**Kick-off: unmanned crop-spraying helicopter**

Spraying contractors treat small paddies and terraced fields where tractors bog down and manned aircraft are unsuitable. They want an unmanned petrol helicopter, flown within sight by a pilot with a radio. They run their own fleets and pay for the repairs. We plan 200 a year.

**Work**
- Carry 32 litres of spray and deliver at least 2.5 L/min, adjustable.
- Stay up for 30 minutes on one filling of fuel.
- Hover fully loaded at 35 °C.
- Hold height and ground speed between the pilot's commands.

**Size and handling**
- Take-off mass below 130 kg, spray and fuel included.
- No more than 4.2 m long over the turning rotors, for narrow plots.
- Fit a van's load space 3.3 m long, 1.2 m wide and 1.4 m high. The main blades and the spray containers may travel beside it.
- One person reloads it with spray within two minutes. Nobody lifts more than 25 kg while doing so.
- One person can move the empty machine across a yard.

**Surroundings**
- Rain, dust, drifting pesticide and a hose-down every evening.
- Rough ground: allow for landings at three times its weight.

**Safety**
- If the engine stops in the air, the rotor must keep turning, so that the pilot can still put the machine down.
- A stop control on the machine cuts engine and spray. A broken wire to that control must do the same.

**Upkeep**
- Blades, landing gear and exhaust are replaced in the contractor's workshop with hand tools.
- Wearing parts such as bearings and seals come in standard sizes from any dealer.

Layout, materials, processes and suppliers are open. Please come back with the main choices, the numbers behind them, and a plain list of what is still unproved.

# The design

## What 32 litres asks of the rotor

I budget 71.5 kg dry with empty tanks, 32 kg of spray and about 5 kg of fuel and oil. That rounds to 110 kg, or 1,080 N.

A 3.115 m rotor sweeps 7.62 m². Ideal hover power is 1,080^1.5 / √(2 × 1.225 × 7.62) = 8.2 kW, so 13.7 kW at 60% efficiency. At 833 rpm (87.3 rad/s) the mast needs 157 N m. The tail rotor, 1.83 m back, must push 86 N, which takes about 1.7 kW. With 5% lost in the gears, the engine gives 16.2 kW. I buy a liquid-cooled flat twin of 20.6 kW at 6,000 rpm.

## Four choices that set the layout

| Choice | Taken | Rejected | Why it loses |
|---|---|---|---|
| Rotor | 3.115 m | 2.5 m | Ideal power rises to 10.2 kW; with tail and losses the engine has under 1 kW left |
| | | 3.6 m | Fits with only 50 mm to spare, and saves power that the engine already has |
| Spray | two 16 L cassettes | one 32 L tank | Swapped full, it is over the lifting limit |
| Reduction | 20:48 spur, then 15:45 bevel | one bevel pair of 7.2:1 | A 108-tooth crown wheel of module 3 is 324 mm across, against 135 mm |
| Tail shaft | 20 mm tube in two hangers | the same tube without them | Over 1.55 m it whirls near 1,300 rpm, below its running 2,500; the longest supported span, 0.60 m, whirls near 8,600 |

The engine lies ahead of the mast and balances the tail. The tanks' centre is 40 mm behind the mast, so emptying them shifts the balance by about 32 × 40 / 110 = 12 mm.

## From crankshaft to two rotors

A centrifugal clutch lets the engine start unloaded. A sprag freewheel behind it lets the rotor run on. A second pinion on the crown wheel drives the tail, which therefore keeps turning with the main rotor.

| Axis | Needs | Has |
|---|---|---|
| Mast, with the tail's share | 15.4 kW / 87.3 = 176 N m | 32.8 × 7.2 × 0.95 = 224 N m |
| Clutch | 32.8 N m | 3 shoes × 1,700 N × 0.3 × 0.05 m = 77 N m |
| Freewheel | 32.8 N m | 138 N m |
| Each head servo, collective | about 105 N, from an estimated 15 N m per blade | 300 N |
| Tail servo | about 1.4 N m, an estimate | 2 N m |

Lift passes up the mast sleeve into a 6005 ball bearing at the top of the tower.

## Holding 13 kN at each blade root

A blade weighs about 2.3 kg, centred 0.75 m out: 2.3 × 0.75 × 87.3² = 13 kN. A steel spar carries this to one 12 mm shoulder bolt. At its neck, 20 × 5 mm, the pull alone makes at most 130 MPa. Both grips sit on one spindle through the hub, so the two pulls cancel there and the hub is spared them.

Three upright servos move the swashplate 18 mm each way, for −3 to 19 degrees of blade pitch. A stabiliser bar with paddles damps the rotor, which eases the flight controller's work.

## Legs, frame and boom

A landing at 3 g puts 810 N on each of four legs, 239 mm outboard of its bolt, or 1,620 N on each of two if one skid comes down alone. At the drilled section of the 30 × 16 mm bar that gives 1,620 × 239 / 998 = 388 MPa at the budgeted 110 kg, and 408 MPa at the 116 kg that the pieces come to. 6061-T6 would yield; 7075-T6, with a yield near 500, holds. A 12 mm bar would see 689 MPa and bend. The tail pipe dips under the front bar with about 8 mm to spare; with its end 12 mm higher it would have 1 mm, and knock.

Engine and gearbox form one unit, hung on four rubber bushes in two 12 mm bulkheads. Full tail thrust, 122 N, bends the boom's root with 181 N m. Its 163 mm tube with 2 mm wall sees 4.5 MPa.

## Reloading, spraying, loading the van

Each cassette lifts straight up once a lock pin is pulled, and its valve closes itself. The rotor is first turned clear by hand. Two gear pumps feed three nozzles of up to 1 L/min each. The outer nozzles stand 1.44 m apart, too wide for the van, so the booms fold upward. The left one folds only with its tank out.

Small wheels at the skid fronts take the weight when the tail is lifted: about 785 N × 0.37 / 2.2 = 132 N at the hands.

## Materials and processes at 200 a year

| Pieces | Material | Process and what it asks |
|---|---|---|
| Side covers, tail cowl | ASA | vacuum forming; openings routed, corners at least R6.5 |
| Spray and fuel tanks, air box | HDPE | rotomoulding; rounded bodies, necks cut open afterwards |
| Tail fin | PA6 | rotomoulding, paint |
| Main blades | bakelite round steel spar and foam core | hot pressing; trailing edge at least 1.4 mm |
| Tail boom | bakelite | hot pressing on a tapered mandrel, which must draw out |
| Radiator duct | ASA | injection moulding; drafted vanes |
| Electronics cases, hangers, tail bracket | PA12 | powder printing; no tools for many small shapes |
| Frame tub, rear bulkhead, fuel tray, rear box | 5052-H32 | laser and brake; inside radius equals thickness |
| Rotor hub, grips, levers | 7075-T6 | milling |
| Gear cases, front and middle bulkheads | 6061-T6 | milling |
| Leg arches | 7075-T6 | bent soft, then aged |
| Skids | 6061-T6 | bent soft, then aged |
| Mast, spindle, tail shafts | 42CrMo4 | turning, grinding; hard chrome on the mast |
| Spur wheel, input shaft, layshaft | 16MnCr5 | hobbed or milled teeth, case-hardened |
| Exhaust | 304 | laser, tube bending, TIG welding |

Bearings, seals, screws, servos, pumps, radiator and separate bevel gears are bought.

## Wires and hoses

Every servo has its own fuse, so one chafed lead does not silence the others. The stop switch and the main switch's second pole hold the supply to engine and pumps on; opening either, or a broken lead, cuts both. Sealed plugs enter both electronics cases, and a membrane vent keeps the barometer at outside pressure. The tail loom is taped under the boom. No wire crosses a rotating joint.

## Building and opening it up

1. Frame, sprayer body, legs and skids.
2. Gearbox, clutch and engine joined on the bench, then lowered in as one.
3. Battery, exhaust, intake and cooling.
4. Boom and tail, fuel tank, then swashplate and head.
5. Electronics and looms, covers, cassettes, blades.

The covers swing out 85 degrees once both cassettes are lifted out of their way and six rubber latches are peeled back. Unbolting the boom's four M8 screws frees the drive tube to draw out forward.

## Against the brief

| Target | Verdict |
|---|---|
| 200 a year | Not shown yet: the processes above are chosen for it, but suppliers' capacity must be asked for |
| 32 L | Met: 2 × 16 L |
| 2.5 L/min, adjustable | Met: 3 × 0.65 to 1 = 1.95 to 3.0 L/min; the side pump has no reserve at the top rate |
| 30 minutes | To be tested; about 5 L of fuel at 5.6 kg/h suggests 40 |
| Loaded hover at 35 °C | Not shown: thinner air lifts the 17.6 kW needed at 116 kg to 17.6 × √(1.225 / 1.146) = 18.2 kW and cuts the engine to about 19.3 kW. That reserve rests on the estimated 60% efficiency, which must be measured, and the glass cloth's mass must be added before release. To be tested: the radiator has no fan and relies on downwash |
| Holding height and speed | To be tested |
| Below 130 kg | Met on estimate, about 116 kg, which leaves 14 kg for the glass cloth |
| 4.2 m over rotors | Met: 3.67 m |
| Van | Met: 2.92 × 0.85 × 1.2 m, booms folded, stabiliser bar fore and aft |
| Lift below 25 kg | Met on estimate: about 18 kg |
| Two-minute reload | To be tested |
| Moved by one person | Met on the calculated 132 N |
| Rain, pesticide, washing | To be tested |
| 3 g landing | Leg bars hold with both skids down, at 204 MPa for 116 kg, and on one skid alone, at 2 × 204 = 408 MPa against a yield near 500; whole machine to be tested |
| Rotor runs on | The freewheel allows it; a landing without the engine is to be tested |
| Stop control, broken wire | The circuit cuts both in either case; still open, as the switch is out of safe reach while the rotor turns |
| Hand-tool repairs | Met: bolted; the exhaust needs new crush rings each time |
| Standard wearing parts | Met for bearings and shaft seals; missed for clutch linings, flap dampers, the washout slider, the tail drive's splines and coupling sleeves, and the tail's bronze pitch sleeve, which are our own parts. Would contractors accept these as spares sent by us? |

Weak spots of the model as it stands:
- The pieces add up to an estimated 79.2 kg dry with wiring, 7.7 kg over budget. That is the price of a sturdy gearbox, head, frame and legs, and it comes out of the hover reserve: about 17.6 kW is needed instead of 16.2.
- Bakelite is brittle. Stone strikes and fatigue on blades and boom need tests. Main and tail blades, paddles and boom must first get glass cloth in the resin, so that a cracked piece holds together. It is denser and moves the main blades' balance back, towards flutter: their nose weight, every blade's pull and pitch loads, and the boom's mass have to be worked out again. Until then this need is missed: the model that follows has no glass cloth yet, and that holds up its release; what it adds in mass comes out of the hover reserve too.
- Rotor and frame vibration on the rubber bushes needs a tied-down ground run. There is no torsional damper, so the driveline's torsional resonances must be worked out before that run.
- There is no rotor brake, so the crew must wait for the blades to stop. Someone in a hurry to reload can walk into them, and nothing on the machine prevents that. A label over the tail boom, which reads from both sides, and the manual tell everyone to stay outside the rotor's circle until the blades stand still. The flight controller keeps the warning lamp lit as long as the speed pickup sees them turn; the lamp goes dark with the main switch, so the manual has that left on until then. The stop switch sits inside the same circle, below the blades, and nobody can reach it safely while they turn: the pilot then has to stop the engine by radio, through the flight controller's data line to the engine controller. Both hazards stay open: the machine needs a rotor brake and a stop that works from outside the circle, or would contractors accept the wait and a stop by radio alone?
- All electrical loads at their peaks draw more than the 20 A regulator gives; the battery covers short peaks.

design.py (build123d, millimetres) builds the pieces and their assembly, and ends with product, the parts list, where each made piece names the folder of its shop programs. Its other words: bodies: what moves as one, the first standing still; joins: how the copies of a body hold; joints: a tree, each at 0 in the pose drawn; stops: copies that meet at the end of a range; loops: pins that close a linkage; couples: gears, screws, belts and cables; order: each copy with the way it comes from, and how far; show: about six seconds of the product at work; bends: pressed aside as the other moves; limbs: a latch, tab or flap that bends as part of its piece; carries: the load of its use; yearly: how many are made in a year; spec: the ratings, loads, sizes and flows of such a product; drives: what moves each axis; tools: tool points with their payload; balances: it walks, flies, swims or balances; harnesses: wires and cables with their ends, holds and runs, cut to length; tolerances: datums, sizes and fits that matter, by piece. Part 1 of 6:

FILE: design.py
"""Unmanned crop-spraying helicopter: flat twin, two-blade main rotor with stabiliser bar, shaft-driven tail rotor, two 16 L cassette tanks.
The nose points to -x, the left side is -y, and the origin lies on the ground under the gearbox."""
import math
from contextlib import contextmanager
from functools import cache

from build123d import *
from OCP.BRepBuilderAPI import BRepBuilderAPI_MakeFace, BRepBuilderAPI_MakeSolid  # build123d's own kernel
from OCP.Geom import Geom_BSplineSurface
from OCP.TColgp import TColgp_Array2OfPnt


X, Y, Z = Vector(1, 0, 0), Vector(0, 1, 0), Vector(0, 0, 1)
CUT, COMMON = Mode.SUBTRACT, Mode.INTERSECT
SIDES = (-1, 1)  # left, right
PITCH = {3: 0.5, 4: 0.7, 5: 0.8, 6: 1.0, 8: 1.25, 10: 1.5}  # ISO 261 coarse
TIGHT = 0.012  # interference of bearings and dowels: shafts to ISO 286 m5, bores to N6
REBATE = 2.6  # depth of the O-rings' rebates
CLEARANCE = {3: 3.4, 4: 4.5, 5: 5.5, 6: 6.6, 8: 9, 10: 11}  # ISO 273 medium


# ---------------------------------------------------------------- features that the pieces are built from

def side(y=0.0):
    """Sketch plane in (x, z) at y; it extrudes toward -y."""
    return Plane.XZ.offset(-y)


def front(x=0.0):
    """Sketch plane in (y, z) at x."""
    return Plane.YZ.offset(x)


def plan(z=0.0):
    """Sketch plane in (x, y) at z."""
    return Plane.XY.offset(z)


def tight(d):
    """The bore that a bearing, bush or dowel is pressed into."""
    return round(d - TIGHT, 3)


def polar(radius, angle):
    return radius * math.cos(math.radians(angle)), radius * math.sin(math.radians(angle))


def mirrored(half, about=0):
    """An outline from one half of it; about is the coordinate that changes its sign."""
    return [*half, *(tuple(-v if k == about else v for k, v in enumerate(p)) for p in half[::-1] if p[about])]


def outline(corners, radius=0):
    """A face from corners (u, v) or (u, v, radius)."""
    points, runs = [Vector(*c[:2]) for c in corners], []
    for k, p in enumerate(points):
        r = corners[k][2] if len(corners[k]) > 2 else radius
        a, b = (points[k - 1] - p).normalized(), (points[(k + 1) % len(points)] - p).normalized()
        half = math.radians(a.get_angle(b)) / 2
        runs.append([p + a * (r / math.tan(half)), p + (a + b).normalized() * (r / math.sin(half) - r), p + b * (r / math.tan(half))] if r else [p])
    edges = []
    for last, run in zip(runs[-1:] + runs, runs):
        edges += [Edge.make_line(last[-1], run[0])] if (last[-1] - run[0]).length > 1e-6 else []
        edges += [Edge.make_three_point_arc(*run)] if len(run) > 1 else []
    face = Face(Wire(edges))
    return face if face.normal_at().Z > 0 else -face


def lobed(discs, blend, corners=None):
    """A face from discs (u, v, diameter) and an outline, with its inside corners rounded."""
    with BuildSketch(mode=Mode.PRIVATE) as sketch:
        if corners:
            add(outline(corners))
        for u, v, d in discs:
            with Locations((u, v)):
                Circle(d / 2)
        face = sketch.face()
        inner = [v for v in sketch.vertices() if sum(face.is_inside(Vector(v) + Vector(*polar(0.2, a + 4))) for a in range(0, 360, 15)) > 13]
        if inner and blend:
            fillet(inner, blend)
    return sketch.face()


def prism(plane, shape, depth, radius=0, mode=Mode.ADD):
    """Extrudes a face, or the outline through corners, from a plane."""
    extrude(plane * (outline(shape, radius) if isinstance(shape, list) else shape), amount=abs(depth), dir=plane.z_dir * math.copysign(1, depth), mode=mode)


def oblong(u0, u1, v0, v1):
    return [(u0, v0), (u1, v0), (u1, v1), (u0, v1)]


def block(x, y, z, radius=0, along=None, mode=Mode.ADD):
    """A box between pairs of coordinates; radius rounds the edges along one axis, or all."""
    box = Solid.make_box(*(abs(b - a) for a, b in (x, y, z)), Plane((min(x), min(y), min(z))))
    add(box.fillet(radius, box.edges().filter_by(along) if along else box.edges()) if radius else box, mode=mode)


def boss(places, way, d, length, mode=Mode.ADD):
    """Cylinders that start at places."""
    add([Solid.make_cylinder(d / 2, length, Plane(Vector(p), z_dir=way)) for p in places], mode=mode)


def drill(places, way, d, depth):
    boss(places, way, d, depth, CUT)


def tap(threads, blind=True):
    """Tapped holes at their major diameter; a blind one has its core hole two pitches deeper."""
    holes = []
    for t in threads:
        start, run = Vector(t["from"]), Vector(t["to"]) - Vector(t["from"])
        sizes = [(t["d"], run.length), (t["d"] - t["pitch"], run.length + 2 * t["pitch"])]
        holes += [Solid.make_cylinder(d / 2, depth, Plane(start, z_dir=run)) for d, depth in sizes[:1 + blind]]
    add(holes, mode=CUT)


def rebate(at, way, bore):
    """Room at a bore's mouth for an O-ring of 2 mm cord, which the spigot squeezes by a fifth."""
    drill([at], way, bore + 3.2, REBATE)


def threads(places, way, d, depth, male=False, pitch=None):
    return [{"male": male, "d": d, "pitch": pitch or PITCH[d], "from": list(Vector(p)), "to": list(Vector(p) + Vector(way) * depth)} for p in places]


def turned(profile, edge=0.0, at=(0, 0, 0), way=Z, mode=Mode.ADD):
    """Revolves a profile of (diameter, height); edge chamfers its square outside corners."""
    points, corners = [Vector(d / 2, h) for d, h in profile], []
    turn = sum(a.cross(b).Z for a, b in zip(points, points[1:] + points[:1]))
    for a, p, b in zip(points[-1:] + points, points, points[1:] + points[:1]):
        square = edge and p.X > 2.6 and abs((a - p).dot(b - p)) < 1e-9 and (p - a).cross(b - p).Z * turn > 0 and min((a - p).length, (b - p).length) > 2.2 * edge
        corners += [p + (a - p).normalized() * edge, p + (b - p).normalized() * edge] if square else [p]
    add(Plane(Vector(at), z_dir=way).location * Solid.revolve(Plane.XZ * Face(Wire.make_polygon(corners)), 360, Axis.Z), mode=mode)


def ring(bore, d, z0, z1):
    return [(bore, z0), (d, z0), (d, z1), (bore, z1)]


def groove(d, z0, z1):
    turned(ring(d, d + 4, z0, z1), mode=CUT)


def bent_path(corners, radius):
    """Straight lines between corners, joined by arcs."""
    points, edges = [Vector(p) for p in corners], []
    at = points[0]
    for a, p, b in zip(points, points[1:], points[2:]):
        u, v = (a - p).normalized(), (b - p).normalized()
        half = math.radians(u.get_angle(v)) / 2
        start, end = p + u * (radius / math.tan(half)), p + v * (radius / math.tan(half))
        edges += [Edge.make_line(at, start), Edge.make_three_point_arc(start, p + (u + v).normalized() * (radius / math.sin(half) - radius), end)]
        at = end
    return Wire([*edges, Edge.make_line(at, points[-1])])


def pipe(corners, radius, d, wall=0, mode=Mode.ADD):
    start = Plane(Vector(corners[0]), z_dir=Vector(corners[1]) - Vector(corners[0]))
    add(Solid.sweep(Face(Wire.make_circle(d / 2, start), [Wire.make_circle(d / 2 - wall, start)] if wall else []), bent_path(corners, radius)), mode=mode)


def folded(line, t):
    """The section of a sheet that lies to the left of a line, bent to an inside radius of its thickness."""
    points = [Vector(p) for p in line]
    lefts = [Z.cross(b - a).normalized() for a, b in zip(points, points[1:])]
    near, far = [], []
    for p, a, b in zip(points, lefts[:1] + lefts, lefts + lefts[-1:]):
        q, turn = p + (a + b) * (t / (1 + a.dot(b))), a.cross(b).Z
        near.append((p.X, p.Y, 0 if abs(turn) < 1e-9 else 2 * t if turn > 0 else t))
        far.append((q.X, q.Y, 0 if abs(turn) < 1e-9 else t if turn > 0 else 2 * t))
    return near + far[::-1]


def creased(points, edges):
    """A control polygon with a further point on both sides of each corner, which keeps the rounding within that corner's edge size."""
    out = [points[0]]
    for a, b, c, size in zip(points, points[1:], points[2:], edges):
        out += [b + (a - b) * min(size / (a - b).length, 0.42), b, b + (c - b) * min(size / (c - b).length, 0.42)]
    return out + [points[-1]]


def smooth_face(rows):
    """The quadratic B-spline face of a net of control points."""
    poles = TColgp_Array2OfPnt(1, len(rows), 1, len(rows[0]))
    for i, row in enumerate(rows):
        for j, p in enumerate(row):
            poles.SetValue(i + 1, j + 1, p.to_pnt())
    curves = [Edge.make_bspline(line, [0, 0, *range(len(line) - 1), len(line) - 2, len(line) - 2], 2).geom_adaptor().BSpline() for line in ([row[0] for row in rows], rows[0])]
    return Face(BRepBuilderAPI_MakeFace(Geom_BSplineSurface(poles, *(c.Knots() for c in curves), *(c.Multiplicities() for c in curves), 2, 2), 1e-6).Face())


def patches(face, us, vs):
    """A smooth face as rows of panels between its knots us and vs."""
    def panel(*limits):
        surface = face.geom_adaptor().Copy()
        surface.Segment(*limits)
        return Face(BRepBuilderAPI_MakeFace(surface, 1e-6).Face())
    return [[panel(u0, u1, v0, v1) for v0, v1 in zip(vs, vs[1:])] for u0, u1 in zip(us, us[1:])]


def borders(panels):
    """The top, bottom, front and rear edges of rows of panels."""
    return [[f.edges()[k] for f in faces] for k, faces in ((0, panels[0]), (2, panels[-1]), (1, [row[0] for row in panels]), (3, [row[-1] for row in panels]))]


def inward(rows, i, j):
    """The move of a control point that lays the panels round it one millimetre deeper."""
    p, row = rows[i][j], rows[i]
    downs = [d for d in (p - rows[max(i - 1, 0)][j], rows[min(i + 1, len(rows) - 1)][j] - p) if d.length]
    afts = [d for d in (p - row[max(j - 1, 0)], row[min(j + 1, len(row) - 1)] - p) if d.length]
    mean = sum((a.cross(d).normalized() for a in afts for d in downs), Vector()) / (len(afts) * len(downs))
    return mean / mean.dot(mean)


def vessel(levels, depth=0.0):
    """A tank's body through levels (z, x0, x1, y0, y1, corner), corner being the share of each side that is rounded; depth: that far under its surface."""
    rows = []
    for z, x0, x1, y0, y1, corner in levels:
        quarter = [(1, 1 - 0.75 * corner), (1 - 0.25 * corner, 1 - 0.25 * corner), (1 - 0.75 * corner, 1)]
        unit = [(1, 0), *quarter, *((-v, u) for u, v in quarter), *((-u, -v) for u, v in quarter), *((v, -u) for u, v in quarter), (1, 0)]
        rows.append([Vector((x0 + x1 + u * (x1 - x0)) / 2, (y0 + y1 - v * (y1 - y0)) / 2, z) for u, v in unit])
    laid = [[p + inward(rows, i, j) * depth for j, p in enumerate(row)] for i, row in enumerate(rows)]
    for end, near, z in ((0, 1, levels[0][0] + depth), (-1, -2, levels[-1][0] - depth)):
        laid[end] = [p + (q - p) * ((z - p.Z) / (q.Z - p.Z)) for p, q in zip(laid[end], laid[near])]
    panels = patches(smooth_face(laid), (0, len(levels) - 2), (0, 4, 8, 12))
    return Solid(Shell([*panels[0], *(Face(Wire(edges)) for edges in borders(panels)[:2])]))


def spout(mouth, way, d, length, depth):
    """A moulded neck that flares into a tank's body; depth: that far under its surface."""
    root = length + 0.4 * depth
    turned([(0, depth), (d - 2 * depth, depth), (d - 2 * depth, root), (d + 20 - 2 * depth, root + 10), (0, root + 10)], at=mouth, way=way)


def hollow(outer, inner):
    """A closed wall between two bodies."""
    return Solid(BRepBuilderAPI_MakeSolid(outer.shell().wrapped, inner.shell().wrapped).Solid()).fix()


# ---------------------------------------------------------------- side covers

COVER_WALL, COVER_SIDE, SEAM = 1.6, 186, 0.4  # the side is flat at the hinges; half the gap between the covers


def vent_panel(x, z):
    """A point of the flat panel that holds the rear vent."""
    return x, 160 - 0.195 * (x - 196) - 0.45 * (z - 766), z


COVER_NET = [  # (x, half width, z) of the ridge, top corner, foot of the hump, shoulder, top of the cheek, widest crease, lower crease, lower edge and underside
    [(-772, -40, 602), (-777, -40, 595), (-784, -40, 587), (-792, -40, 578), (-799, -40, 569), (-806, -40, 558), (-780, -40, 505), (-755, -40, 478), (-748, -40, 466)],
    [(-745, -10, 606), (-748, 88, 598), (-758, 98, 589), (-767, 104, 580), (-775, 108, 571), (-782, 112, 558), (-760, 98, 505), (-736, 88, 478), (-725, -10, 464)],
    [(-706, -10, 618), (-706, 100, 610), (-708, 110, 603), (-711, 119, 595), (-715, 124, 586), (-720, 128, 572), (-712, 120, 505), (-704, 104, 477), (-695, -10, 462)],
    [(-565, -10, 675), (-565, 116, 666), (-565, 130, 658), (-565, 143, 648), (-565, 150, 634), (-565, 204, 616), (-565, 184, 503), (-565, 152, 474), (-565, -10, 458)],
    [(-385, -10, 735), (-385, 122, 726), (-385, 142, 713), (-385, 165, 700), (-385, 171, 686), (-385, 270, 645), (-385, 244, 501), (-385, 202, 465), (-385, -10, 446)],
    [(-285, -10, 785), (-285, 112, 774), (-285, 140, 742), (-285, 174, 724), (-285, 179, 706), (-275, 292, 654), (-285, 262, 501), (-285, 204, 448), (-285, -10, 430)],
    [(-215, -10, 812), (-215, 104, 802), (-218, 137, 757), (-220, 177, 736), (-220, 182, 716), (-152, 299, 655), (-210, 266, 503), (-230, 200, 441), (-230, -10, 424)],
    [(-170, -10, 822), (-170, 101, 812), (-170, 136, 765), (-170, 178, 744), (-170, 183, 716), (-108, 194, 648), (-172, COVER_SIDE, 503), (-190, COVER_SIDE, 441), (-185, -10, 424)],
    [(0, -10, 835), (0, 100, 824), (0, 135, 777), (0, 178, 757), (0, 183, 725), (0, 196, 648), (0, COVER_SIDE, 503), (0, COVER_SIDE, 441), (0, -10, 424)],
    [(120, -10, 841), (120, 92, 829), (120, 130, 781), vent_panel(120, 766), vent_panel(120, 728), (120, 196, 647), (120, COVER_SIDE, 505), (120, COVER_SIDE, 441), (120, -10, 424)],
    [(196, -10, 809), (196, 85, 801), (196, 122, 783), vent_panel(196, 768), vent_panel(196, 714), (196, 195, 645), (196, COVER_SIDE, 535), (196, COVER_SIDE, 441), (196, -10, 424)],
    [(377, -10, 785), (377, 70, 778), (377, 100, 771), vent_panel(377, 761), vent_panel(377, 680), (377, 183, 634), (370, COVER_SIDE, 578), (370, COVER_SIDE, 443), (377, -10, 426)],
    [(530, -10, 763), (530, 52, 757), (530, 78, 752), vent_panel(530, 745), vent_panel(530, 657), (530, 156, 622), (530, 158, 590), (530, 148, 448), (530, -10, 434)],
    [(616, -10, 749), (614, 46, 744), (610, 74, 738), vent_panel(600, 726), vent_panel(580, 645), (590, 143, 615), (598, 140, 588), (600, 118, 450), (600, -10, 438)],
    [(622, -10, 694), (622, 32, 689), (624, 52, 679), (628, 70, 665), (640, 96, 628), (645, 106, 606), (648, 110, 584), (645, 100, 452), (645, -10, 441)],
    [(775, -10, 656), (775, 26, 651), (775, 45, 642), (775, 60, 629), (775, 74, 608), (775, 80, 588), (775, 83, 566), (775, 72, 462), (775, -10, 452)],
    [(815, -40, 643), (817, -40, 635), (819, -40, 626), (820, -40, 616), (821, -40, 600), (822, -40, 585), (822, -40, 566), (820, -40, 478), (815, -40, 466)]]
COVER_ALONG, COVER_ACROSS = [12, 20, 80, 60, 40, 12, 12, 60, 20, 30, 80, 60, 10, 14, 8], [22, 8, 10, 8, 14, 14, 8]  # edge sizes at the stations and creases
COVER_PANELS = (0, 5, 11, 14, 17, 21), (0, 5, 11, 17, 20, 26, 32, 38, 45)
ROUTED = 6.5  # corner radius of routed openings
COVER_EDGE = [(-830, 486), (-430, 482), (-245, 460), (317, 460), (581, 472), (760, 652), (760, 900), (-830, 900)]
NOSE_VENT = [(-678, 582), (-625, 552), (-400, 614), (-400, 630)]
INTAKE_PORT = [(-98, 696), (-70, 660), (-14, 680), (-14, 696)]
REAR_VENT = [(158, 737), (470, 680), (552, 730), (400, 746), (158, 752)]
TAIL_VENT = [(490, 488), (562, 488), (662, 600)]
COVER_VENTS = [NOSE_VENT, INTAKE_PORT, REAR_VENT, TAIL_VENT]
DUCT_OPENING = [(-778, 90), (-704, 94), (-565, 108), (-385, 114), (-285, 104), (-188, 92)]  # (x, half width)
MAST_OPENING, FILLER_OPENING, PANEL_OPENING = (0, 184), (228, 100), (325, 395, 40)  # x and diameter; x from, to and half width
LATCH_PEG, LATCH_SIGHTS = 14, [*(((x, 0, 900), -Z) for x in (-130, 152, 300, 570, 722)), ((-900, 0, 525), X)]
HINGE_X, HINGE_SCREWS, HINGE_SCREW_Z = (-145, 275), (-10, 10), 474


@cache
def cover_face(depth):
    """The left cover's surface, which runs a little past the middle, at a depth under its outside."""
    rows = [creased(list(line), COVER_ALONG) for line in zip(*(creased([Vector(x, -w, z) for x, w, z in station], COVER_ACROSS) for station in COVER_NET))]
    laid = [[p + inward(rows, i, j) * depth for j, p in enumerate(row)] for i, row in enumerate(rows)]
    return smooth_face([[Vector(q.X, p.Y, q.Z) if j in (0, len(row) - 1) else q for j, (p, q) in enumerate(zip(row, new))] for row, new in zip(rows, laid)])


@cache
def cover_layer(outer, inner):
    """The solid between two depths of the cover's surface."""
    skins = [patches(cover_face(depth), *COVER_PANELS) for depth in (outer, inner)]
    rims = [sum(borders(panels), []) for panels in skins]
    return Solid(Shell([*sum(skins[0] + skins[1], []), *(Face.make_surface_from_curves(a, b) for a, b in zip(*rims))]))


def top_openings():
    x0, x1, half = PANEL_OPENING
    return [outline(mirrored(DUCT_OPENING, 1), 12), outline(oblong(x0, x1, -half, half), 12), *(Pos(x, 0) * Face(Wire.make_circle(d / 2)) for x, d in (MAST_OPENING, FILLER_OPENING))]


@cache
def latch_places():
    """Where the rubber latches straddle the seam, z pointing out."""
    places = []
    for start, way in LATCH_SIGHTS:
        point, normal = cover_face(0).find_intersection_points(Axis(Vector(start) - Y * LATCH_PEG, way))[0]
        out = Vector(normal.X, 0, normal.Z) * -normal.dot(way)
        places.append(Plane((point.X, 0, point.Z), x_dir=Y.cross(out), z_dir=out).location)
    return places


@cache
def make_left_cover():
    with BuildPart() as cover:
        add(cover_layer(0, COVER_WALL))
        prism(side(-SEAM), COVER_EDGE, 400, mode=COMMON)
        for vent in COVER_VENTS:
            prism(side(-60), vent, 300, ROUTED, CUT)
        for opening in top_openings():
            prism(plan(570), opening, 300, mode=CUT)
        for place in latch_places():
            drill([(place * Pos(0, -LATCH_PEG, 4)).position], -place.z_axis.direction, 6, 10)
        drill([(x + dx, -COVER_SIDE - 5, HINGE_SCREW_Z) for x in HINGE_X for dx in HINGE_SCREWS], Y, CLEARANCE[4], 10)
    return cover.part


def make_right_cover():
    with BuildPart() as cover:
        add(make_left_cover().mirror(Plane.XZ))
    return cover.part


GRILLE_T, GRILLE_LAP = 1, 4


def grille_plane(hand):
    """The inner face of the vent panel, z pointing in."""
    a, b, c = (Vector(x, hand * w, z) for x, w, z in (vent_panel(0, 700), vent_panel(100, 700), vent_panel(0, 800)))
    into = (b - a).cross(c - a).normalized() * hand
    return Plane(a + into * COVER_WALL, x_dir=b - a, z_dir=into)


def make_vent_grille():
    plane = grille_plane(1)
    corners = [tuple(plane.to_local_coords(Vector(vent_panel(x, z))))[:2] for x, z in REAR_VENT]
    with BuildPart() as grille:
        prism(plan(), Face(outline(corners, ROUTED).outer_wire().offset_2d(GRILLE_LAP)), GRILLE_T)
        for x0, x1, z0, z1 in ((185, 515, 744, 726), (270, 500, 728, 714), (345, 486, 712, 703), (420, 472, 697, 692)):
            a, b = (plane.to_local_coords(Vector(vent_panel(*end))) for end in ((x0, z0), (x1, z1)))
            prism(plan(), [(a.X, a.Y - 3), (b.X, b.Y - 3), (b.X, b.Y + 3), (a.X, a.Y + 3)], GRILLE_T, 2.5, CUT)
    return grille.part


@cache
def make_left_intake_funnel():
    mouth = outline(INTAKE_PORT, ROUTED)
    with BuildPart() as funnel:
        add(cover_layer(COVER_WALL + 0.1, COVER_WALL + 3))
        prism(side(-150), Face(mouth.outer_wire().offset_2d(10)), 70, mode=COMMON)
        prism(side(-160), Face(mouth.outer_wire().offset_2d(2.5)), 25)
        prism(side(-150), mouth, 70, mode=CUT)
    return funnel.part


def make_right_intake_funnel():
    with BuildPart() as funnel:
        add(make_left_intake_funnel().mirror(Plane.XZ))
    return funnel.part


STRIP_T = 4


def make_hinge_strip():
    """Spreads the knuckles' hold along the cover's lower edge."""
    with BuildPart() as strip:
        prism(side(STRIP_T / 2), oblong(HINGE_X[0] - 18, HINGE_X[1] + 18, HINGE_SCREW_Z - 12, HINGE_SCREW_Z + 12), STRIP_T, 4)
        drill([(x + dx, -STRIP_T, HINGE_SCREW_Z) for x in HINGE_X for dx in HINGE_SCREWS], Y, CLEARANCE[4], 2 * STRIP_T)
    return strip.part


def make_cover_latch():
    with BuildPart() as latch:
        prism(side(22), [(-13, 0.5), (13, 0.5), (7, 11, 3), (-3, 11, 3)], 44)
        for hand in SIDES:
            turned([(0, 1), (6.2, 1), (6.2, -2.2), (7.6, -2.2), (4, -7), (0, -7)], at=(0, hand * LATCH_PEG, 0))
    return latch.part


# ---------------------------------------------------------------- frame

TUB_X, TUB_HALF, TUB_Z, SHEET, PLATE = (-215, 335), 120, (330, 470), 2, 3
INNER = TUB_HALF - SHEET  # half the width of what is riveted into the tub
RIVET_HOLE, CLINCH_HOLE = 4.1, 6.4
ARCH_X = (-170, 300)
POST_X, POST_T, POST_FOOT, POST_BOLT_Y, POST_SCREW_Z = (ARCH_X[0], 30, ARCH_X[1]), 14, 308, 133, (350, 430)
RAIL_Y, RAIL_Z, RAIL_D, RAIL_X = 190, 440, 16, (-200, 330)
COVER_SWING, STOP_PIN_R = 85, 20
GUARD_HOLES, GUARD_Y = [(134, 386), (134, 408)], 200
MAST_LEAN, SHAFT_Z, LAY = 2.5, 588, 68  # the layshaft and the tail drive lie at SHAFT_Z, the crankshaft LAY below
GEARBOX = Pos(0, 0, SHAFT_Z) * Rot(-MAST_LEAN, 0, 0) * Pos(0, 0, -LAY)  # on the crankshaft, z up the mast
ENGINE = Pos(GEARBOX.position)
ENGINE_FACE, POT_FACE = -205, 90
ENGINE_LUGS, POT_FEET = [(y, -30) for y in (-92, 92)], [(y, 16) for y in (-72, 72)]
BULKHEAD_T, BULKHEAD_SCREW_Z, MOUNT_D, MOUNT_LONG, MOUNT_GAP = 12, (412, 436, 460), 28, 24, 2  # the power unit hangs in four rubber bushes
UNIT_MOUNTS = {"Front bulkhead": [ENGINE.position + Vector(ENGINE_FACE, *lug) for lug in ENGINE_LUGS], "Middle bulkhead": [(GEARBOX * Pos(POT_FACE, *foot)).position for foot in POT_FEET]}
BULKHEAD_X = {name: mounts[0].X + MOUNT_GAP + BULKHEAD_T / 2 for name, mounts in UNIT_MOUNTS.items()}
FRAME_RIVETS = {"Rear bulkhead": [(318, 410), (318, 455), (318, 432)], "Battery deck": [(150, 414), (260, 414)]}
TRAY_BOLTS = [(150, 455), (265, 455)]
STRUTS = {"Front strut": [(BULKHEAD_X["Middle bulkhead"], 490), (312, 606)], "Rear strut": [(312, 650), (390, 586.25), (520, 480)], "Lower strut": [(320, 372), (520, 480)]}  # their bolts, as (x, z)
REGULATOR_X, REGULATOR_SOCKETS, LOOM_HOLE = -63, (-14, 14), (-88, 674)
REGULATOR_BOLTS = [(REGULATOR_X + x, 400) for x in (-37, 37)]
BATTERY_X, BATTERY_Z, BATTERY, STRAP_BOLT_Y = 205, 432, (87, 150, 93), 92
STRAP_SEAT = BATTERY[2] - 2  # the floor of the groove across the battery's lid
FUEL_TRAY_Z, FUEL_LUGS, FUEL_PUMP_AT = 608, [(160, -20), (250, -20), (205, 55)], (205, -52)
CRADLE_X, CRADLE_Z = (362, 545), 660
CONTROLLER_X, CASE_FEET = 452, [(x, y) for x in (-72, 72) for y in (-34, 34)]
BOOM_RING_Z, BOOM_FLANGE, BOOM_ARM, BOOM_ARMS = 565.6, 20, 118, (30, 150, 210, 330)
BOOM_BOLTS = [polar(BOOM_ARM, a) for a in BOOM_ARMS]
PANEL_BOLTS, PANEL_SCREWS = [(-22, 684), (22, 684)], [(-26, 752), (26, 752)]
REAR_BOX_X, REAR_BOX_HALF, REAR_BOX_Z, REAR_BOX_BOLTS, POWER_CASE_X = (335, 555), 90, (345, 412), [(y, z) for y in (-74, 74) for z in (356, 394)], 500
LAMP_Z, LAMP_SCREWS, MAIN_SWITCH_AT = 378, (-28, 28), (412, REAR_BOX_HALF, 364)


def tub_holes(places, d):
    """Holes across the whole frame at places (x, z)."""
    drill([(x, -TUB_HALF - 1, z) for x, z in places], Y, d, 2 * TUB_HALF + 2)


def make_frame_tub():
    low, high = TUB_Z
    with BuildPart() as tub:
        prism(front(TUB_X[0]), folded([(-TUB_HALF, high), (-TUB_HALF, low), (TUB_HALF, low), (TUB_HALF, high)], SHEET), TUB_X[1] - TUB_X[0])
        for x in ((-150, -50), (20, 115), (180, 305)):
            block(x, (-80, 80), (low, low + SHEET), 25, Axis.Z, CUT)
        tub_holes([(x, z) for x in POST_X for z in POST_SCREW_Z] + TRAY_BOLTS + STRUTS["Lower strut"][:1] + REGULATOR_BOLTS, CLEARANCE[5])
        tub_holes(sum(FRAME_RIVETS.values(), []), RIVET_HOLE)
        tub_holes([(x, z) for x in BULKHEAD_X.values() for z in BULKHEAD_SCREW_Z], CLEARANCE[6])
        block((REGULATOR_X - 28, REGULATOR_X + 28), (-TUB_HALF, -INNER), (387, 413), 5, Axis.Y, CUT)
    return tub.part


def bulkhead(web, flange, z):
    """A channel across the tub: its outer face at x = web, its flanges reaching to x = flange."""
    line = [(flange, INNER), (web, INNER), (web, -INNER), (flange, -INNER)]
    prism(plan(z[0]), folded(line if flange > web else line[::-1], PLATE), z[1] - z[0])


def edge_threads(places, d, depth):
    return [t for hand in SIDES for t in threads([(x, hand * INNER, z) for x, z in places], -hand * Y, d, depth)]


BULKHEAD_THREADS = {name: edge_threads([(x, z) for z in BULKHEAD_SCREW_Z], 6, 16) for name, x in BULKHEAD_X.items()}
BULKHEAD_THREADS["Middle bulkhead"] += edge_threads(STRUTS["Front strut"][:1], 5, 12)


def mount_plate(name, half):
    """A milled plate across the tub, bored for two of the rubber bushes."""
    prism(front(BULKHEAD_X[name] - BULKHEAD_T / 2), mirrored(half), BULKHEAD_T)
    drill(UNIT_MOUNTS[name], X, MOUNT_D - 0.05, MOUNT_LONG)
    tap(BULKHEAD_THREADS[name])


def make_front_bulkhead():
    with BuildPart() as plate:
        mount_plate("Front bulkhead", [(66, 426, 13), (92, 402, 4), (INNER, 402), (INNER, 510, 8)])
        drill([ENGINE.position + X * ENGINE_FACE], X, 156, MOUNT_LONG)
        drill([(ENGINE_FACE, hand * 80, 452) for hand in SIDES], X, 30, MOUNT_LONG)
    return plate.part


def make_middle_bulkhead():
    with BuildPart() as plate:
        mount_plate("Middle bulkhead", [(62, 504, 25), (96, 470, 25), (96, 402, 4), (INNER, 402), (INNER, 510, 20), (90, 560, 14), (52, 560, 12), (44, 530, 10)])
    return plate.part


def make_engine_mount():
    with BuildPart() as bush:  # rubber bonded between two steel tubes, drawn as one
        turned([(8.2, 0), (16, 0), (16, MOUNT_GAP), (MOUNT_D, MOUNT_GAP), (MOUNT_D, MOUNT_LONG - MOUNT_GAP), (16, MOUNT_LONG - MOUNT_GAP), (16, MOUNT_LONG), (8.2, MOUNT_LONG)], 0.5)
    return bush.part


def make_rear_bulkhead():
    x = TUB_X[1] - PLATE
    with BuildPart() as plate:
        bulkhead(TUB_X[1], 290, (336, 698))
        drill([(x, 0, BOOM_RING_Z)], X, 116, PLATE)
        drill([(x, *LOOM_HOLE)], X, 34, PLATE)
        for z in ((354, 398), (420, 465)):
            block((x, x + PLATE), (-60, 60), z, 15, Axis.X, CUT)
        drill([(x, y, BOOM_RING_Z + z) for y, z in BOOM_BOLTS], X, 8.4, PLATE)
        drill([(x, *p) for p in PANEL_BOLTS + REAR_BOX_BOLTS], X, CLEARANCE[5], PLATE)
        tub_holes(FRAME_RIVETS["Rear bulkhead"], RIVET_HOLE)
        tub_holes([(POST_X[2], z) for z in POST_SCREW_Z] + [STRUTS["Front strut"][1], STRUTS["Rear strut"][0], STRUTS["Lower strut"][0]], CLEARANCE[5])
        tub_holes([(310, z) for z in (488, 510, 532, 554, 576, 628, 680)], 13)
    return plate.part


def make_battery_deck():
    with BuildPart() as deck:
        prism(front(135), folded([(INNER, 402), (INNER, BATTERY_Z), (-INNER, BATTERY_Z), (-INNER, 402)], SHEET), 140)
        block((175, 235), (-58, 58), (BATTERY_Z - SHEET, BATTERY_Z), 15, Axis.Z, CUT)
        drill([(BATTERY_X, hand * STRAP_BOLT_Y, BATTERY_Z) for hand in SIDES], -Z, CLINCH_HOLE, SHEET)
        tub_holes(FRAME_RIVETS["Battery deck"], RIVET_HOLE)
    return deck.part


def make_battery_strap():
    half, high = BATTERY[1] / 2 + SHEET, STRAP_SEAT
    with BuildPart() as strap:
        prism(front(-12), folded(mirrored([(-102, 0), (-half, 0), (-half, high)]), SHEET), 24)
        drill([(0, hand * STRAP_BOLT_Y, 0) for hand in SIDES], Z, CLEARANCE[5], SHEET)
    return strap.part


def make_terminal_cover():
    """Roofs the battery's posts and fuses against tools and drips"""
    top = BATTERY[2]
    with BuildPart() as cover:
        prism(front(12), folded([(-67, top), (-67, top + 23), (67, top + 23), (67, top)], SHEET), 42)
        for hand in SIDES:
            block((-12, 16), (hand * 63, hand * 72), (top, top + 3))
    return cover.part


BATTERY_POSTS = threads([(30, y, BATTERY[2] + 4) for y in (55, -55)], -Z, 5, 10)  # plus lies on the right, away from the fuel pump


def make_battery():
    with BuildPart() as battery:
        block(*((-v / 2, v / 2) for v in BATTERY[:2]), (0, BATTERY[2]), 3)
        block((-12.2, 12.2), (-BATTERY[1], BATTERY[1]), (STRAP_SEAT, BATTERY[2]), mode=CUT)
        boss([t["from"] for t in BATTERY_POSTS], -Z, 12, 5)
        tap(BATTERY_POSTS)
    return battery.part


def make_fuel_tray():
    with BuildPart() as tray:
        prism(front(135), folded([(INNER, 444), (INNER, FUEL_TRAY_Z), (-INNER, FUEL_TRAY_Z), (-INNER, 444)], SHEET), 145)
        block((153, 262), (-TUB_HALF, TUB_HALF), (472, 590), 15, Axis.Y, CUT)
        drill([(*p, FUEL_TRAY_Z) for p in FUEL_LUGS], -Z, CLEARANCE[4], SHEET)
        prism(plan(FUEL_TRAY_Z), Pos(*FUEL_PUMP_AT) * lobed([(0, 0, 39)], 2, [(*p, 3) for p in oblong(-35, 30, -10, 10)]), -SHEET, mode=CUT)  # its rim holds the pump up
        tub_holes(TRAY_BOLTS, CLEARANCE[5])
    return tray.part


def make_strut(name):
    """A perforated flat strut along x."""
    bolts = [math.dist(STRUTS[name][0], p) for p in STRUTS[name]]
    count = round(bolts[-1] / 16.6)
    with BuildPart() as strut:
        prism(plan(), oblong(-10, bolts[-1] + 10, -10, 10), SHEET, 10)
        drill([(x, 0, 0) for x in bolts], Z, CLEARANCE[5], SHEET)
        drill([(x, 0, 0) for k in range(count) for x in [bolts[-1] * k / count] if min(abs(x - b) for b in bolts) > 12], Z, 10, SHEET)
    return strut.part


def make_controller_cradle():
    x0, x1 = CRADLE_X
    with BuildPart() as cradle:
        prism(front(x0), folded([(INNER, 460), (INNER, CRADLE_Z), (-INNER, CRADLE_Z), (-INNER, 460)], SHEET), x1 - x0)
        prism(side(TUB_HALF), [(x0, 670), (x0, 590, 10), (510, 472, 8), (533, 472, 8), (x1, 630, 20), (x1, 670)], 2 * TUB_HALF, mode=COMMON)
        prism(side(TUB_HALF), [(380, 640), (380, 620), (512, 512), (522, 640)], 2 * TUB_HALF, 9, CUT)
        block((400, 504), (-92, 92), (CRADLE_Z - SHEET, CRADLE_Z), 20, Axis.Z, CUT)
        drill([(CONTROLLER_X + x, y, CRADLE_Z) for x, y in CASE_FEET], -Z, CLEARANCE[4], SHEET)
        tub_holes(STRUTS["Rear strut"][1:], CLEARANCE[5])
    return cradle.part


def make_panel_bracket():
    with BuildPart() as bracket:
        prism(front(), oblong(-36, 36, 672, 764), SHEET, 8)
        drill([(0, *p) for p in PANEL_BOLTS], X, CLEARANCE[5], SHEET)
        drill([(0, *p) for p in PANEL_SCREWS], X, CLEARANCE[4], SHEET)
        drill([(0, y, z) for y in (-21, 0, 21) for z in (710, 730)], X, 13, SHEET)
    return bracket.part


def make_rear_box():
    (x0, x1), half, (low, high), corner = REAR_BOX_X, REAR_BOX_HALF, REAR_BOX_Z, 2.5 * SHEET
    with BuildPart() as box:
        prism(front(x0 + corner), folded([(half, low), (half, high), (-half, high), (-half, low)], SHEET), x1 - x0 - 2 * corner)
        prism(side(half - corner), folded([(x1, low), (x1, high), (x0, high), (x0, low)], SHEET), 2 * (half - corner))
        block((x0, x0 + SHEET), (-60, 60), (354, 398), 15, Axis.X, CUT)
        drill([(x0, *p) for p in REAR_BOX_BOLTS], X, CLEARANCE[5], SHEET)
        drill([(x1, y, LAMP_Z) for y in LAMP_SCREWS], -X, CLEARANCE[4], SHEET)
        drill([(x1, 0, 362)], -X, 12, SHEET)
        drill([MAIN_SWITCH_AT], -Y, 19.4, SHEET)
        drill([(POWER_CASE_X + y, x, high) for x, y in CASE_FEET], -Z, CLEARANCE[4], SHEET)
    return box.part


POST_THREADS = threads([(0, TUB_HALF, z) for z in POST_SCREW_Z], Y, 5, 12) + threads([(0, POST_BOLT_Y, POST_FOOT)], Z, 6, 15)
POST_THROUGH = threads([(-POST_T / 2, *p) for p in GUARD_HOLES], X, 5, POST_T) + threads([(0, RAIL_Y, RAIL_Z - 15)], Z, 4, 8)


def make_rail_post():
    """Ties the tub to a leg arch, and carries the covers' hinge rail."""
    with BuildPart() as post:
        prism(front(-POST_T / 2), [(TUB_HALF, POST_FOOT), (144, POST_FOOT), (144, 410, 12), (166, RAIL_Z - 15, 12), (RAIL_Y + 14, RAIL_Z - 15, 10), (RAIL_Y + 14, RAIL_Z + 14, 14), (TUB_HALF, RAIL_Z + 14)], POST_T)
        drill([(-POST_T, RAIL_Y, RAIL_Z)], X, RAIL_D + 0.2, 2 * POST_T)
        drill([(-POST_T, RAIL_Y - STOP_PIN_R, RAIL_Z)], X, tight(6), 2 * POST_T)
        drill([(-POST_T, 149, 438), (-POST_T, 132, 368), (-POST_T, 132, 336)], X, 12, 2 * POST_T)
        tap(POST_THREADS)
        tap(POST_THROUGH, blind=False)
    return post.part


def make_tube(d, wall, length):
    with BuildPart() as tube:
        turned(ring(d - 2 * wall, d, 0, length))
    return tube.part


def make_hinge_rail():
    return make_tube(RAIL_D, 1.5, RAIL_X[1] - RAIL_X[0])


KNUCKLE_LONG, KNUCKLE_FACE, KNUCKLE_BACK = 35, COVER_SIDE - COVER_WALL - STRIP_T - RAIL_Y, -16
KNUCKLE_THREADS = threads([(x, KNUCKLE_FACE, HINGE_SCREW_Z - RAIL_Z) for x in HINGE_SCREWS], -Y, 4, KNUCKLE_FACE - KNUCKLE_BACK)


def make_cover_knuckle():
    """Turns on the rail; its heel meets the post's pin when the cover lies open."""
    heel = [tuple(Vector(p).rotate(Axis.Z, COVER_SWING))[:2] for p in ((-5, -3), (-24, -3), (-24, -9), (-2, -11))]
    with BuildPart() as knuckle:
        prism(front(-KNUCKLE_LONG / 2), lobed([(0, 0, 27)], 4.2, [(KNUCKLE_FACE, 0), (KNUCKLE_FACE, 43), (KNUCKLE_BACK, 43), (KNUCKLE_BACK, 8), (-13, 0), *heel]), KNUCKLE_LONG)
        drill([(-KNUCKLE_LONG, 0, 0)], X, RAIL_D + 0.2, 2 * KNUCKLE_LONG)
        tap(KNUCKLE_THREADS, blind=False)
    return knuckle.part


@cache
def make_right_muffler_guard():
    x = POST_X[0] - POST_T / 2
    with BuildPart() as guard:
        prism(plan(250), folded([(x, 125), (x, GUARD_Y), (-400, GUARD_Y)], SHEET), 168)
        prism(side(GUARD_Y + 1), [(-160, 418), (-396, 418, 10), (-292, 252, 14), (-222, 252, 14), (-258, 376, 10), (-160, 376)], 80, mode=COMMON)
        prism(side(GUARD_Y), [(-346, 396), (-278, 278), (-256, 278), (-294, 396)], SHEET, 8, CUT)
        drill([(x, *p) for p in GUARD_HOLES], -X, CLEARANCE[5], SHEET)
    return guard.part


def make_left_muffler_guard():
    with BuildPart() as guard:
        add(make_right_muffler_guard().mirror(Plane.XZ))
    return guard.part


# ---------------------------------------------------------------- landing gear

SKID_D, SKID_WALL, SKID_BEND, SKID_Y, LEG_LEAN, LOOP_HIGH = 22, 1.5, 44, 372, 7, 120
SKID_PATH = [(-148, 0, LOOP_HIGH), (-338, 0, LOOP_HIGH), (-290, 0, 0), (464, 0, 0), (416, 0, LOOP_HIGH), (278, 0, LOOP_HIGH)]
SKID_BOLTS = [(x, z) for x in ARCH_X for z in (0, LOOP_HIGH)]
WHEEL_AT, WHEEL_D, WHEEL_BOLTS = (-373, 50), 90, [(-311.2, 53), (-303.6, 34)]
SKID_SPACER = (6.2, 8, SKID_D)  # takes each bolt's squeeze off the tube
ARCH_WIDE, ARCH_T, ARCH_BEND = 30, 16, 190
ARCH_Z = POST_FOOT - PLATE - ARCH_T / 2


def skid_place(hand):
    return Pos(0, hand * SKID_Y, SKID_D / 2) * Rot(hand * LEG_LEAN, 0, 0)


def leg_point(hand, height):
    """A point on the middle line of a leg, at a height along it above the skid's tube."""
    return (skid_place(hand) * Pos(0, -hand * (SKID_D + ARCH_T) / 2, height)).position


ARCH_RISE = (ARCH_Z - leg_point(1, 0).Z) / math.cos(math.radians(LEG_LEAN))
ARCH_PATH = [leg_point(-1, -7.5), leg_point(-1, ARCH_RISE), leg_point(1, ARCH_RISE), leg_point(1, -7.5)]
ARCH_HOLES = [(leg_point(hand, h), skid_place(hand).y_axis.direction * hand) for hand in SIDES for h in (0, LOOP_HIGH)] + [(Vector(0, hand * POST_BOLT_Y, ARCH_Z), Z) for hand in SIDES]


def make_leg_arch():
    with BuildPart() as arch:
        add(Solid.sweep(Face.make_rect(ARCH_WIDE, ARCH_T, Plane(ARCH_PATH[0], x_dir=X, z_dir=ARCH_PATH[1] - ARCH_PATH[0])), bent_path(ARCH_PATH, ARCH_BEND)))
        for middle, out in ARCH_HOLES:
            drill([middle + out * ARCH_T], -out, CLEARANCE[6], 2 * ARCH_T)
    return arch.part


def make_skid():
    with BuildPart() as skid:
        pipe(SKID_PATH, SKID_BEND, SKID_D, SKID_WALL)
        drill([(x, -SKID_D, z) for x, z in SKID_BOLTS + WHEEL_BOLTS], Y, SKID_SPACER[1] + 0.1, 2 * SKID_D)
    return skid.part


def make_wheel_plate():
    with BuildPart() as plate:
        prism(side(PLATE / 2), [(-398, 50, 11), (-308, 92, 8), (-286, 12, 8)], PLATE)
        for places, d in (([*WHEEL_BOLTS, WHEEL_AT], CLEARANCE[6]), ([(-349, 50), (-328, 64), (-326, 39)], 11)):
            drill([(x, -PLATE, z) for x, z in places], Y, d, 2 * PLATE)
    return plate.part


def make_transport_wheel():
    with BuildPart() as wheel:
        turned(mirrored([(SKID_SPACER[1] + 0.3, 10.7), (18, 10.7), (20, 4), (70, 4), (72, 8), (WHEEL_D - 5, 8), (WHEEL_D, 4)], 1))
        with PolarLocations(23, 5):
            Cylinder(10, 30, mode=CUT)
    return wheel.part


# ---------------------------------------------------------------- gearbox and clutch, in the GEARBOX frame

SPUR_MODULE, SPUR_TEETH, SPUR_X, BACKLASH = 2, (20, 48), (-130, -106), 0.12
BEVEL_MODULE, BEVEL_TEETH, BEVEL_FACE = 3, (15, 45), 22
POT_Z, POT_D, POT_BORE, POT_FLOOR, PORT_D, LID_TOP = (4, 104), 150, 142, 22, 60, 111
POT_HALF, FIN_Y, FIN_TOP, FIN_PITCH, FIN_T, FIN_GAPS, FOOT_T = 38, 85, 86, 11.5, 3, 11, 16
LID_SCREWS = [polar(78, hand * a) for hand in SIDES for a in (52, 86, 158)]
PORT_SCREWS = [(y, LAY + z) for y in (-28, 28) for z in (-25, 25)]
CASE_X = (-132, -104)  # the spur gears' room
CASE_SCREWS = [(hand * y, z) for hand in SIDES for y, z in ((36, 117), (61, LAY), (34, -30), (27, -90))]
ROLLER_SEAT, PINION_SEAT = 39.97, 51.965  # ISO 286 P7, for roller bearings with C3 clearance
SHIM = 0.5  # shims are chosen at assembly, from 0.1 to 1 mm
CASE_DOWELS, DOWEL_D, DOWEL_SLIP = [(hand * 53, 98) for hand in SIDES], 5, 5.03  # pressed into the spur case; the bell slides over them
BELL_WALL, BELL_BORE, BELL_LUG, BELL_BOLTS = -146, 114, 12, [polar(68, a) for a in (20, 160, 215, 325)]
TOWER_TOP, TOWER_D, TOWER_SCREWS = 225, 56, [polar(33.5, a) for a in range(30, 360, 60)]
MAST_D, MAST_BORE, MAST_Z, CROWN_TOP, LOWER_BEARING_Z, UPPER_BEARING_Z, END_PLAY = 25, 10, (6, 447), 76, 10, 203, 0.05
CROWN_KEY, CROWN_KEY_Z, MAST_GROOVE = (8, 45), 50, (23.9, LOWER_BEARING_Z - 1.3, LOWER_BEARING_Z)  # two keys; a groove to DIN 471
PINION_PIN, PINION_END, PINION_BEARING_X = 77, 85, (-88, -73)
SERVO_R, SERVO_EARS = 62, (-24, 24)
SERVO_PLACES = [Rot(0, 0, a) * Pos(SERVO_R, shift, LID_TOP) for a, shift in ((0, 0), (120, -7.95), (240, 7.95))]
PICKUP_AT, BREATHER_AT, DRAIN_AT = polar(58, 60), polar(58, 300), (0, 50)


def gap_flank(module, teeth, shift, backlash, count):
    """One flank of an involute tooth gap that is centred on +x, from root to beyond the tip."""
    pressure, pitch = math.radians(20), module * teeth / 2
    base, root, tip = pitch * math.cos(pressure), pitch + module * (shift - 1.25), pitch + module * (shift + 1.3)
    involute = lambda a: math.tan(a) - a
    half = lambda r: (math.pi * module / 2 - 2 * shift * module * math.tan(pressure) + backlash) / (2 * pitch) - involute(pressure) + involute(math.acos(min(base / r, 1)))
    low = max(base, root + 0.2 * module)
    return [Vector(*polar(r, math.degrees(half(r)))) for r in (root, *(low + (tip - low) * (k / (count - 1)) ** 1.5 for k in range(count)))]


def tooth_gap(flank, place=lambda p: p):
    left, right = [place(p) for p in flank], [place(Vector(p.X, -p.Y)) for p in flank]
    return Wire([Edge.make_line(right[0], left[0]), Edge.make_line(left[0], left[1]), Edge.make_spline(left[1:]), Edge.make_line(left[-1], right[-1]), Edge.make_spline(right[:0:-1]), Edge.make_line(right[1], right[0])])


def spur_teeth(teeth, z0, z1, module=SPUR_MODULE):
    gap = Solid.extrude(Pos(0, 0, z0) * Face(tooth_gap(gap_flank(module, teeth, 0, BACKLASH, 6))), Z * (z1 - z0))
    add([gap.rotate(Axis.Z, 360 * k / teeth) for k in range(teeth)], mode=CUT)


def bevel_form(module, teeth, mate, face, count=4):
    """A straight bevel gear below its apex at the origin: its rim as (diameter, height), a flank of the gap toward +x, what lays that flank on the heel, and the toe's share of the cone."""
    cone, shift = math.atan2(teeth, mate), math.copysign(0.35, mate - teeth)
    length, spur = module * math.hypot(teeth, mate) / 2, teeth / math.cos(cone)
    along, up = Vector(math.sin(cone), 0, -math.cos(cone)), Vector(math.cos(cone), 0, math.sin(cone))
    heel, toe = lambda p: along * length + up * (p.X - module * spur / 2) + Y * p.Y, 1 - face / length
    rim = [(along * length + up * module * (shift + h)) * k for k, h in ((toe, -2), (toe, 1), (1, 1), (1, -2.6))]
    return [(2 * p.X, p.Z) for p in rim], gap_flank(module, spur, shift, 0.07 * module, count), heel, toe


def bevel_teeth(module, teeth, mate, face, turn=0):
    _, flank, heel, toe = bevel_form(module, teeth, mate, face)
    gap = Solid.make_loft([tooth_gap(flank, lambda p: heel(p) * k) for k in (toe - 0.024, 1.02)], ruled=True)
    add([gap.rotate(Axis.Z, turn + 360 * k / teeth) for k in range(teeth)], mode=CUT)


def bevel_gear(module, teeth, mate, face, body, turn=0):
    """body: the gear's profile from the back of the rim round the bore to the front."""
    turned(bevel_form(module, teeth, mate, face)[0] + body)
    bevel_teeth(module, teeth, mate, face, turn)


def cross_hole(z, d, way=Y):
    drill([Z * z - way * 50], way, d, 100)


def make_crown_wheel():
    foot = POT_FLOOR + SHIM
    with BuildPart() as gear:
        bevel_gear(BEVEL_MODULE, *BEVEL_TEETH[::-1], BEVEL_FACE, [(d, z - LAY) for d, z in ((96, 37), (88, 41), (42, 41), (42, 25), (34, foot), (MAST_D, foot), (MAST_D, CROWN_TOP), (42, CROWN_TOP), (42, 48))])
        keyways(MAST_D, CROWN_KEY[0], (foot - LAY, CROWN_TOP - LAY), ROTOR_TURN)
    return gear.part


def make_bevel_pinion():
    with BuildPart() as gear:
        bevel_gear(BEVEL_MODULE, *BEVEL_TEETH, BEVEL_FACE, [(32, 1 - PINION_END), (22, 1 - PINION_END), (22, SHIM - PINION_END), (17, SHIM - PINION_END), (17, -48)])
        cross_hole(-PINION_PIN, 6)
    return gear.part


POT_THREADS = (threads([(*p, POT_Z[1]) for p in LID_SCREWS], -Z, 5, 11) + threads([(-POT_FACE, *p) for p in PORT_SCREWS], X, 6, 12)
               + threads([(POT_FACE, *p) for p in PORT_SCREWS], -X, 6, 15))
FOOT_THREADS = threads([(POT_FACE, *p) for p in POT_FEET], -X, 8, FOOT_T)
DRAIN_THREAD = threads([(*DRAIN_AT, POT_FLOOR - 7)], Z, 6, 7)


def pot_outline():
    return lobed([(0, 0, POT_D), *((*p, 14) for p in LID_SCREWS)], 11, [(*p, 4) for p in oblong(-POT_FACE, POT_FACE, -POT_HALF, POT_HALF)])

def make_gear_case():
    finned, gap = (FIN_GAPS * FIN_PITCH + FIN_T) / 2, (FIN_PITCH - FIN_T) / 2
    with BuildPart() as pot:
        prism(plan(FIN_TOP), pot_outline(), POT_Z[1] - FIN_TOP)
        block((-POT_FACE, POT_FACE), (-POT_HALF, POT_HALF), (POT_Z[0], FIN_TOP), 4, Axis.Z)
        with BuildPart():  # upright cooling fins, in the downwash that comes through the mast opening
            block((-finned, finned), (-FIN_Y, FIN_Y), (POT_Z[0], FIN_TOP))
            for x in (FIN_PITCH * (k - FIN_GAPS // 2) for k in range(FIN_GAPS)):
                floor = math.floor(math.sqrt((POT_D / 2) ** 2 - max(abs(x) - gap, 0) ** 2)) + 1
                top = FIN_TOP - 2 if any(abs(x - p[0]) < gap + 7 for p in LID_SCREWS) else POT_Z[1]  # it ends under a boss of the lid's screws
                for hand in SIDES:
                    block((x - gap, x + gap), (hand * floor, hand * FIN_Y), (-gap, top), 4.1, Axis.Y, CUT)
        block((FOOT_T - POT_FACE, POT_FACE), (-POT_HALF - 6, POT_HALF + 6), (POT_Z[0], FIN_TOP))
        block((POT_FACE - FOOT_T, POT_FACE), (-FIN_Y, FIN_Y), (POT_Z[0], 28))
        boss([(0, 0, 0)], Z, 58, POT_Z[0])
        turned([(0, 4.5), (38, 4.5), (38, LOWER_BEARING_Z), (tight(47), LOWER_BEARING_Z), (tight(47), POT_FLOOR), (POT_BORE, POT_FLOOR), (POT_BORE, POT_Z[1]), (0, POT_Z[1])], mode=CUT)  # seat of a 6005
        turned(ring(58, 134, POT_Z[0], POT_FLOOR - 7), mode=CUT)
        drill([(-POT_FACE, 0, LAY)], X, PORT_D, 2 * POT_FACE)
        rebate((0, 0, POT_Z[1]), -Z, POT_BORE)
        for hand in SIDES:
            rebate((hand * POT_FACE, 0, LAY), -hand * X, PORT_D)
        tap(POT_THREADS)
        tap(DRAIN_THREAD + FOOT_THREADS, blind=False)
    return pot.part


LID_THREADS = threads([(place * Pos(-5, y)).position for place in SERVO_PLACES for y in SERVO_EARS], -Z, 4, 7.2)
LID_PORTS = threads([(*p, LID_TOP) for p in (PICKUP_AT, BREATHER_AT)], -Z, 8, 10)


def make_gear_case_lid():
    with BuildPart() as lid:
        prism(plan(POT_Z[1]), pot_outline(), LID_TOP - POT_Z[1])
        boss([(0, 0, POT_Z[1])], -Z, POT_BORE - 0.06, 6)
        drill([(0, 0, POT_Z[1] - 3)], -Z, POT_BORE - 7, 3)
        drill([(0, 0, LID_TOP)], -Z, TOWER_D, 10)
        rebate((0, 0, LID_TOP), -Z, TOWER_D)
        drill([(*p, LID_TOP) for p in LID_SCREWS + TOWER_SCREWS], -Z, CLEARANCE[5], 10)
        tap(LID_THREADS)
        tap(LID_PORTS, blind=False)
    return lid.part


TOWER_THREADS = threads([(*p, LID_TOP) for p in TOWER_SCREWS], Z, 5, 11)


def make_mast_tower():
    top, seat = TOWER_TOP, UPPER_BEARING_Z
    with BuildPart() as tower:  # seats of a 6005 and of a 25 x 37 x 7 seal
        turned([(49, LID_TOP - 6), (TOWER_D - 0.04, LID_TOP - 6), (TOWER_D - 0.04, LID_TOP), (78, LID_TOP), (78, LID_TOP + 11), (55, LID_TOP + 11), (55, top),
                (37, top), (37, top - 7), (34, top - 7), (34, seat + 13), (40, seat + 13), (40, seat + 12), (tight(47), seat + 12), (tight(47), seat), (49, seat - 2)], 0.4)
        tap(TOWER_THREADS, blind=False)
    return tower.part


HUB_BOLT_Z, HUB_BOLT_D, WASHOUT_Z, MAST_KEY, MAST_STEP = 436, 10, 378, (4, 32), UPPER_BEARING_Z + 13
KEYS = {4: (4, 2.5), 6: (6, 3.5), 8: (7, 4)}  # DIN 6885-1: height and depth in the shaft, by width


def keyseat(d, z, width, length, hand=1, depth=None):
    """A seat toward +x or -x for a parallel key."""
    prism(front(hand * (d / 2 - (depth or KEYS[width][1]))), oblong(-width / 2, width / 2, z - length / 2, z + length / 2), hand * width, width / 2, CUT)


def keyway_top(d, width):
    return d / 2 + KEYS[width][0] - KEYS[width][1] + 0.3


def keyway(d, width, z, play=0.0):
    block((0, keyway_top(d, width)), (-(width + play) / 2, (width + play) / 2), z, mode=CUT)


def keyways(d, width, z, turn=0):
    """Two, opposite each other."""
    prism(plan(z[0]), Rot(0, 0, turn) * Face.make_rect(2 * keyway_top(d, width), width), z[1] - z[0], mode=CUT)


ROTOR_TURN = -36


def mast_blank():
    with BuildPart() as mast:
        turned(ring(MAST_BORE, MAST_D + TIGHT, *MAST_Z), 0.6)
    return mast.part
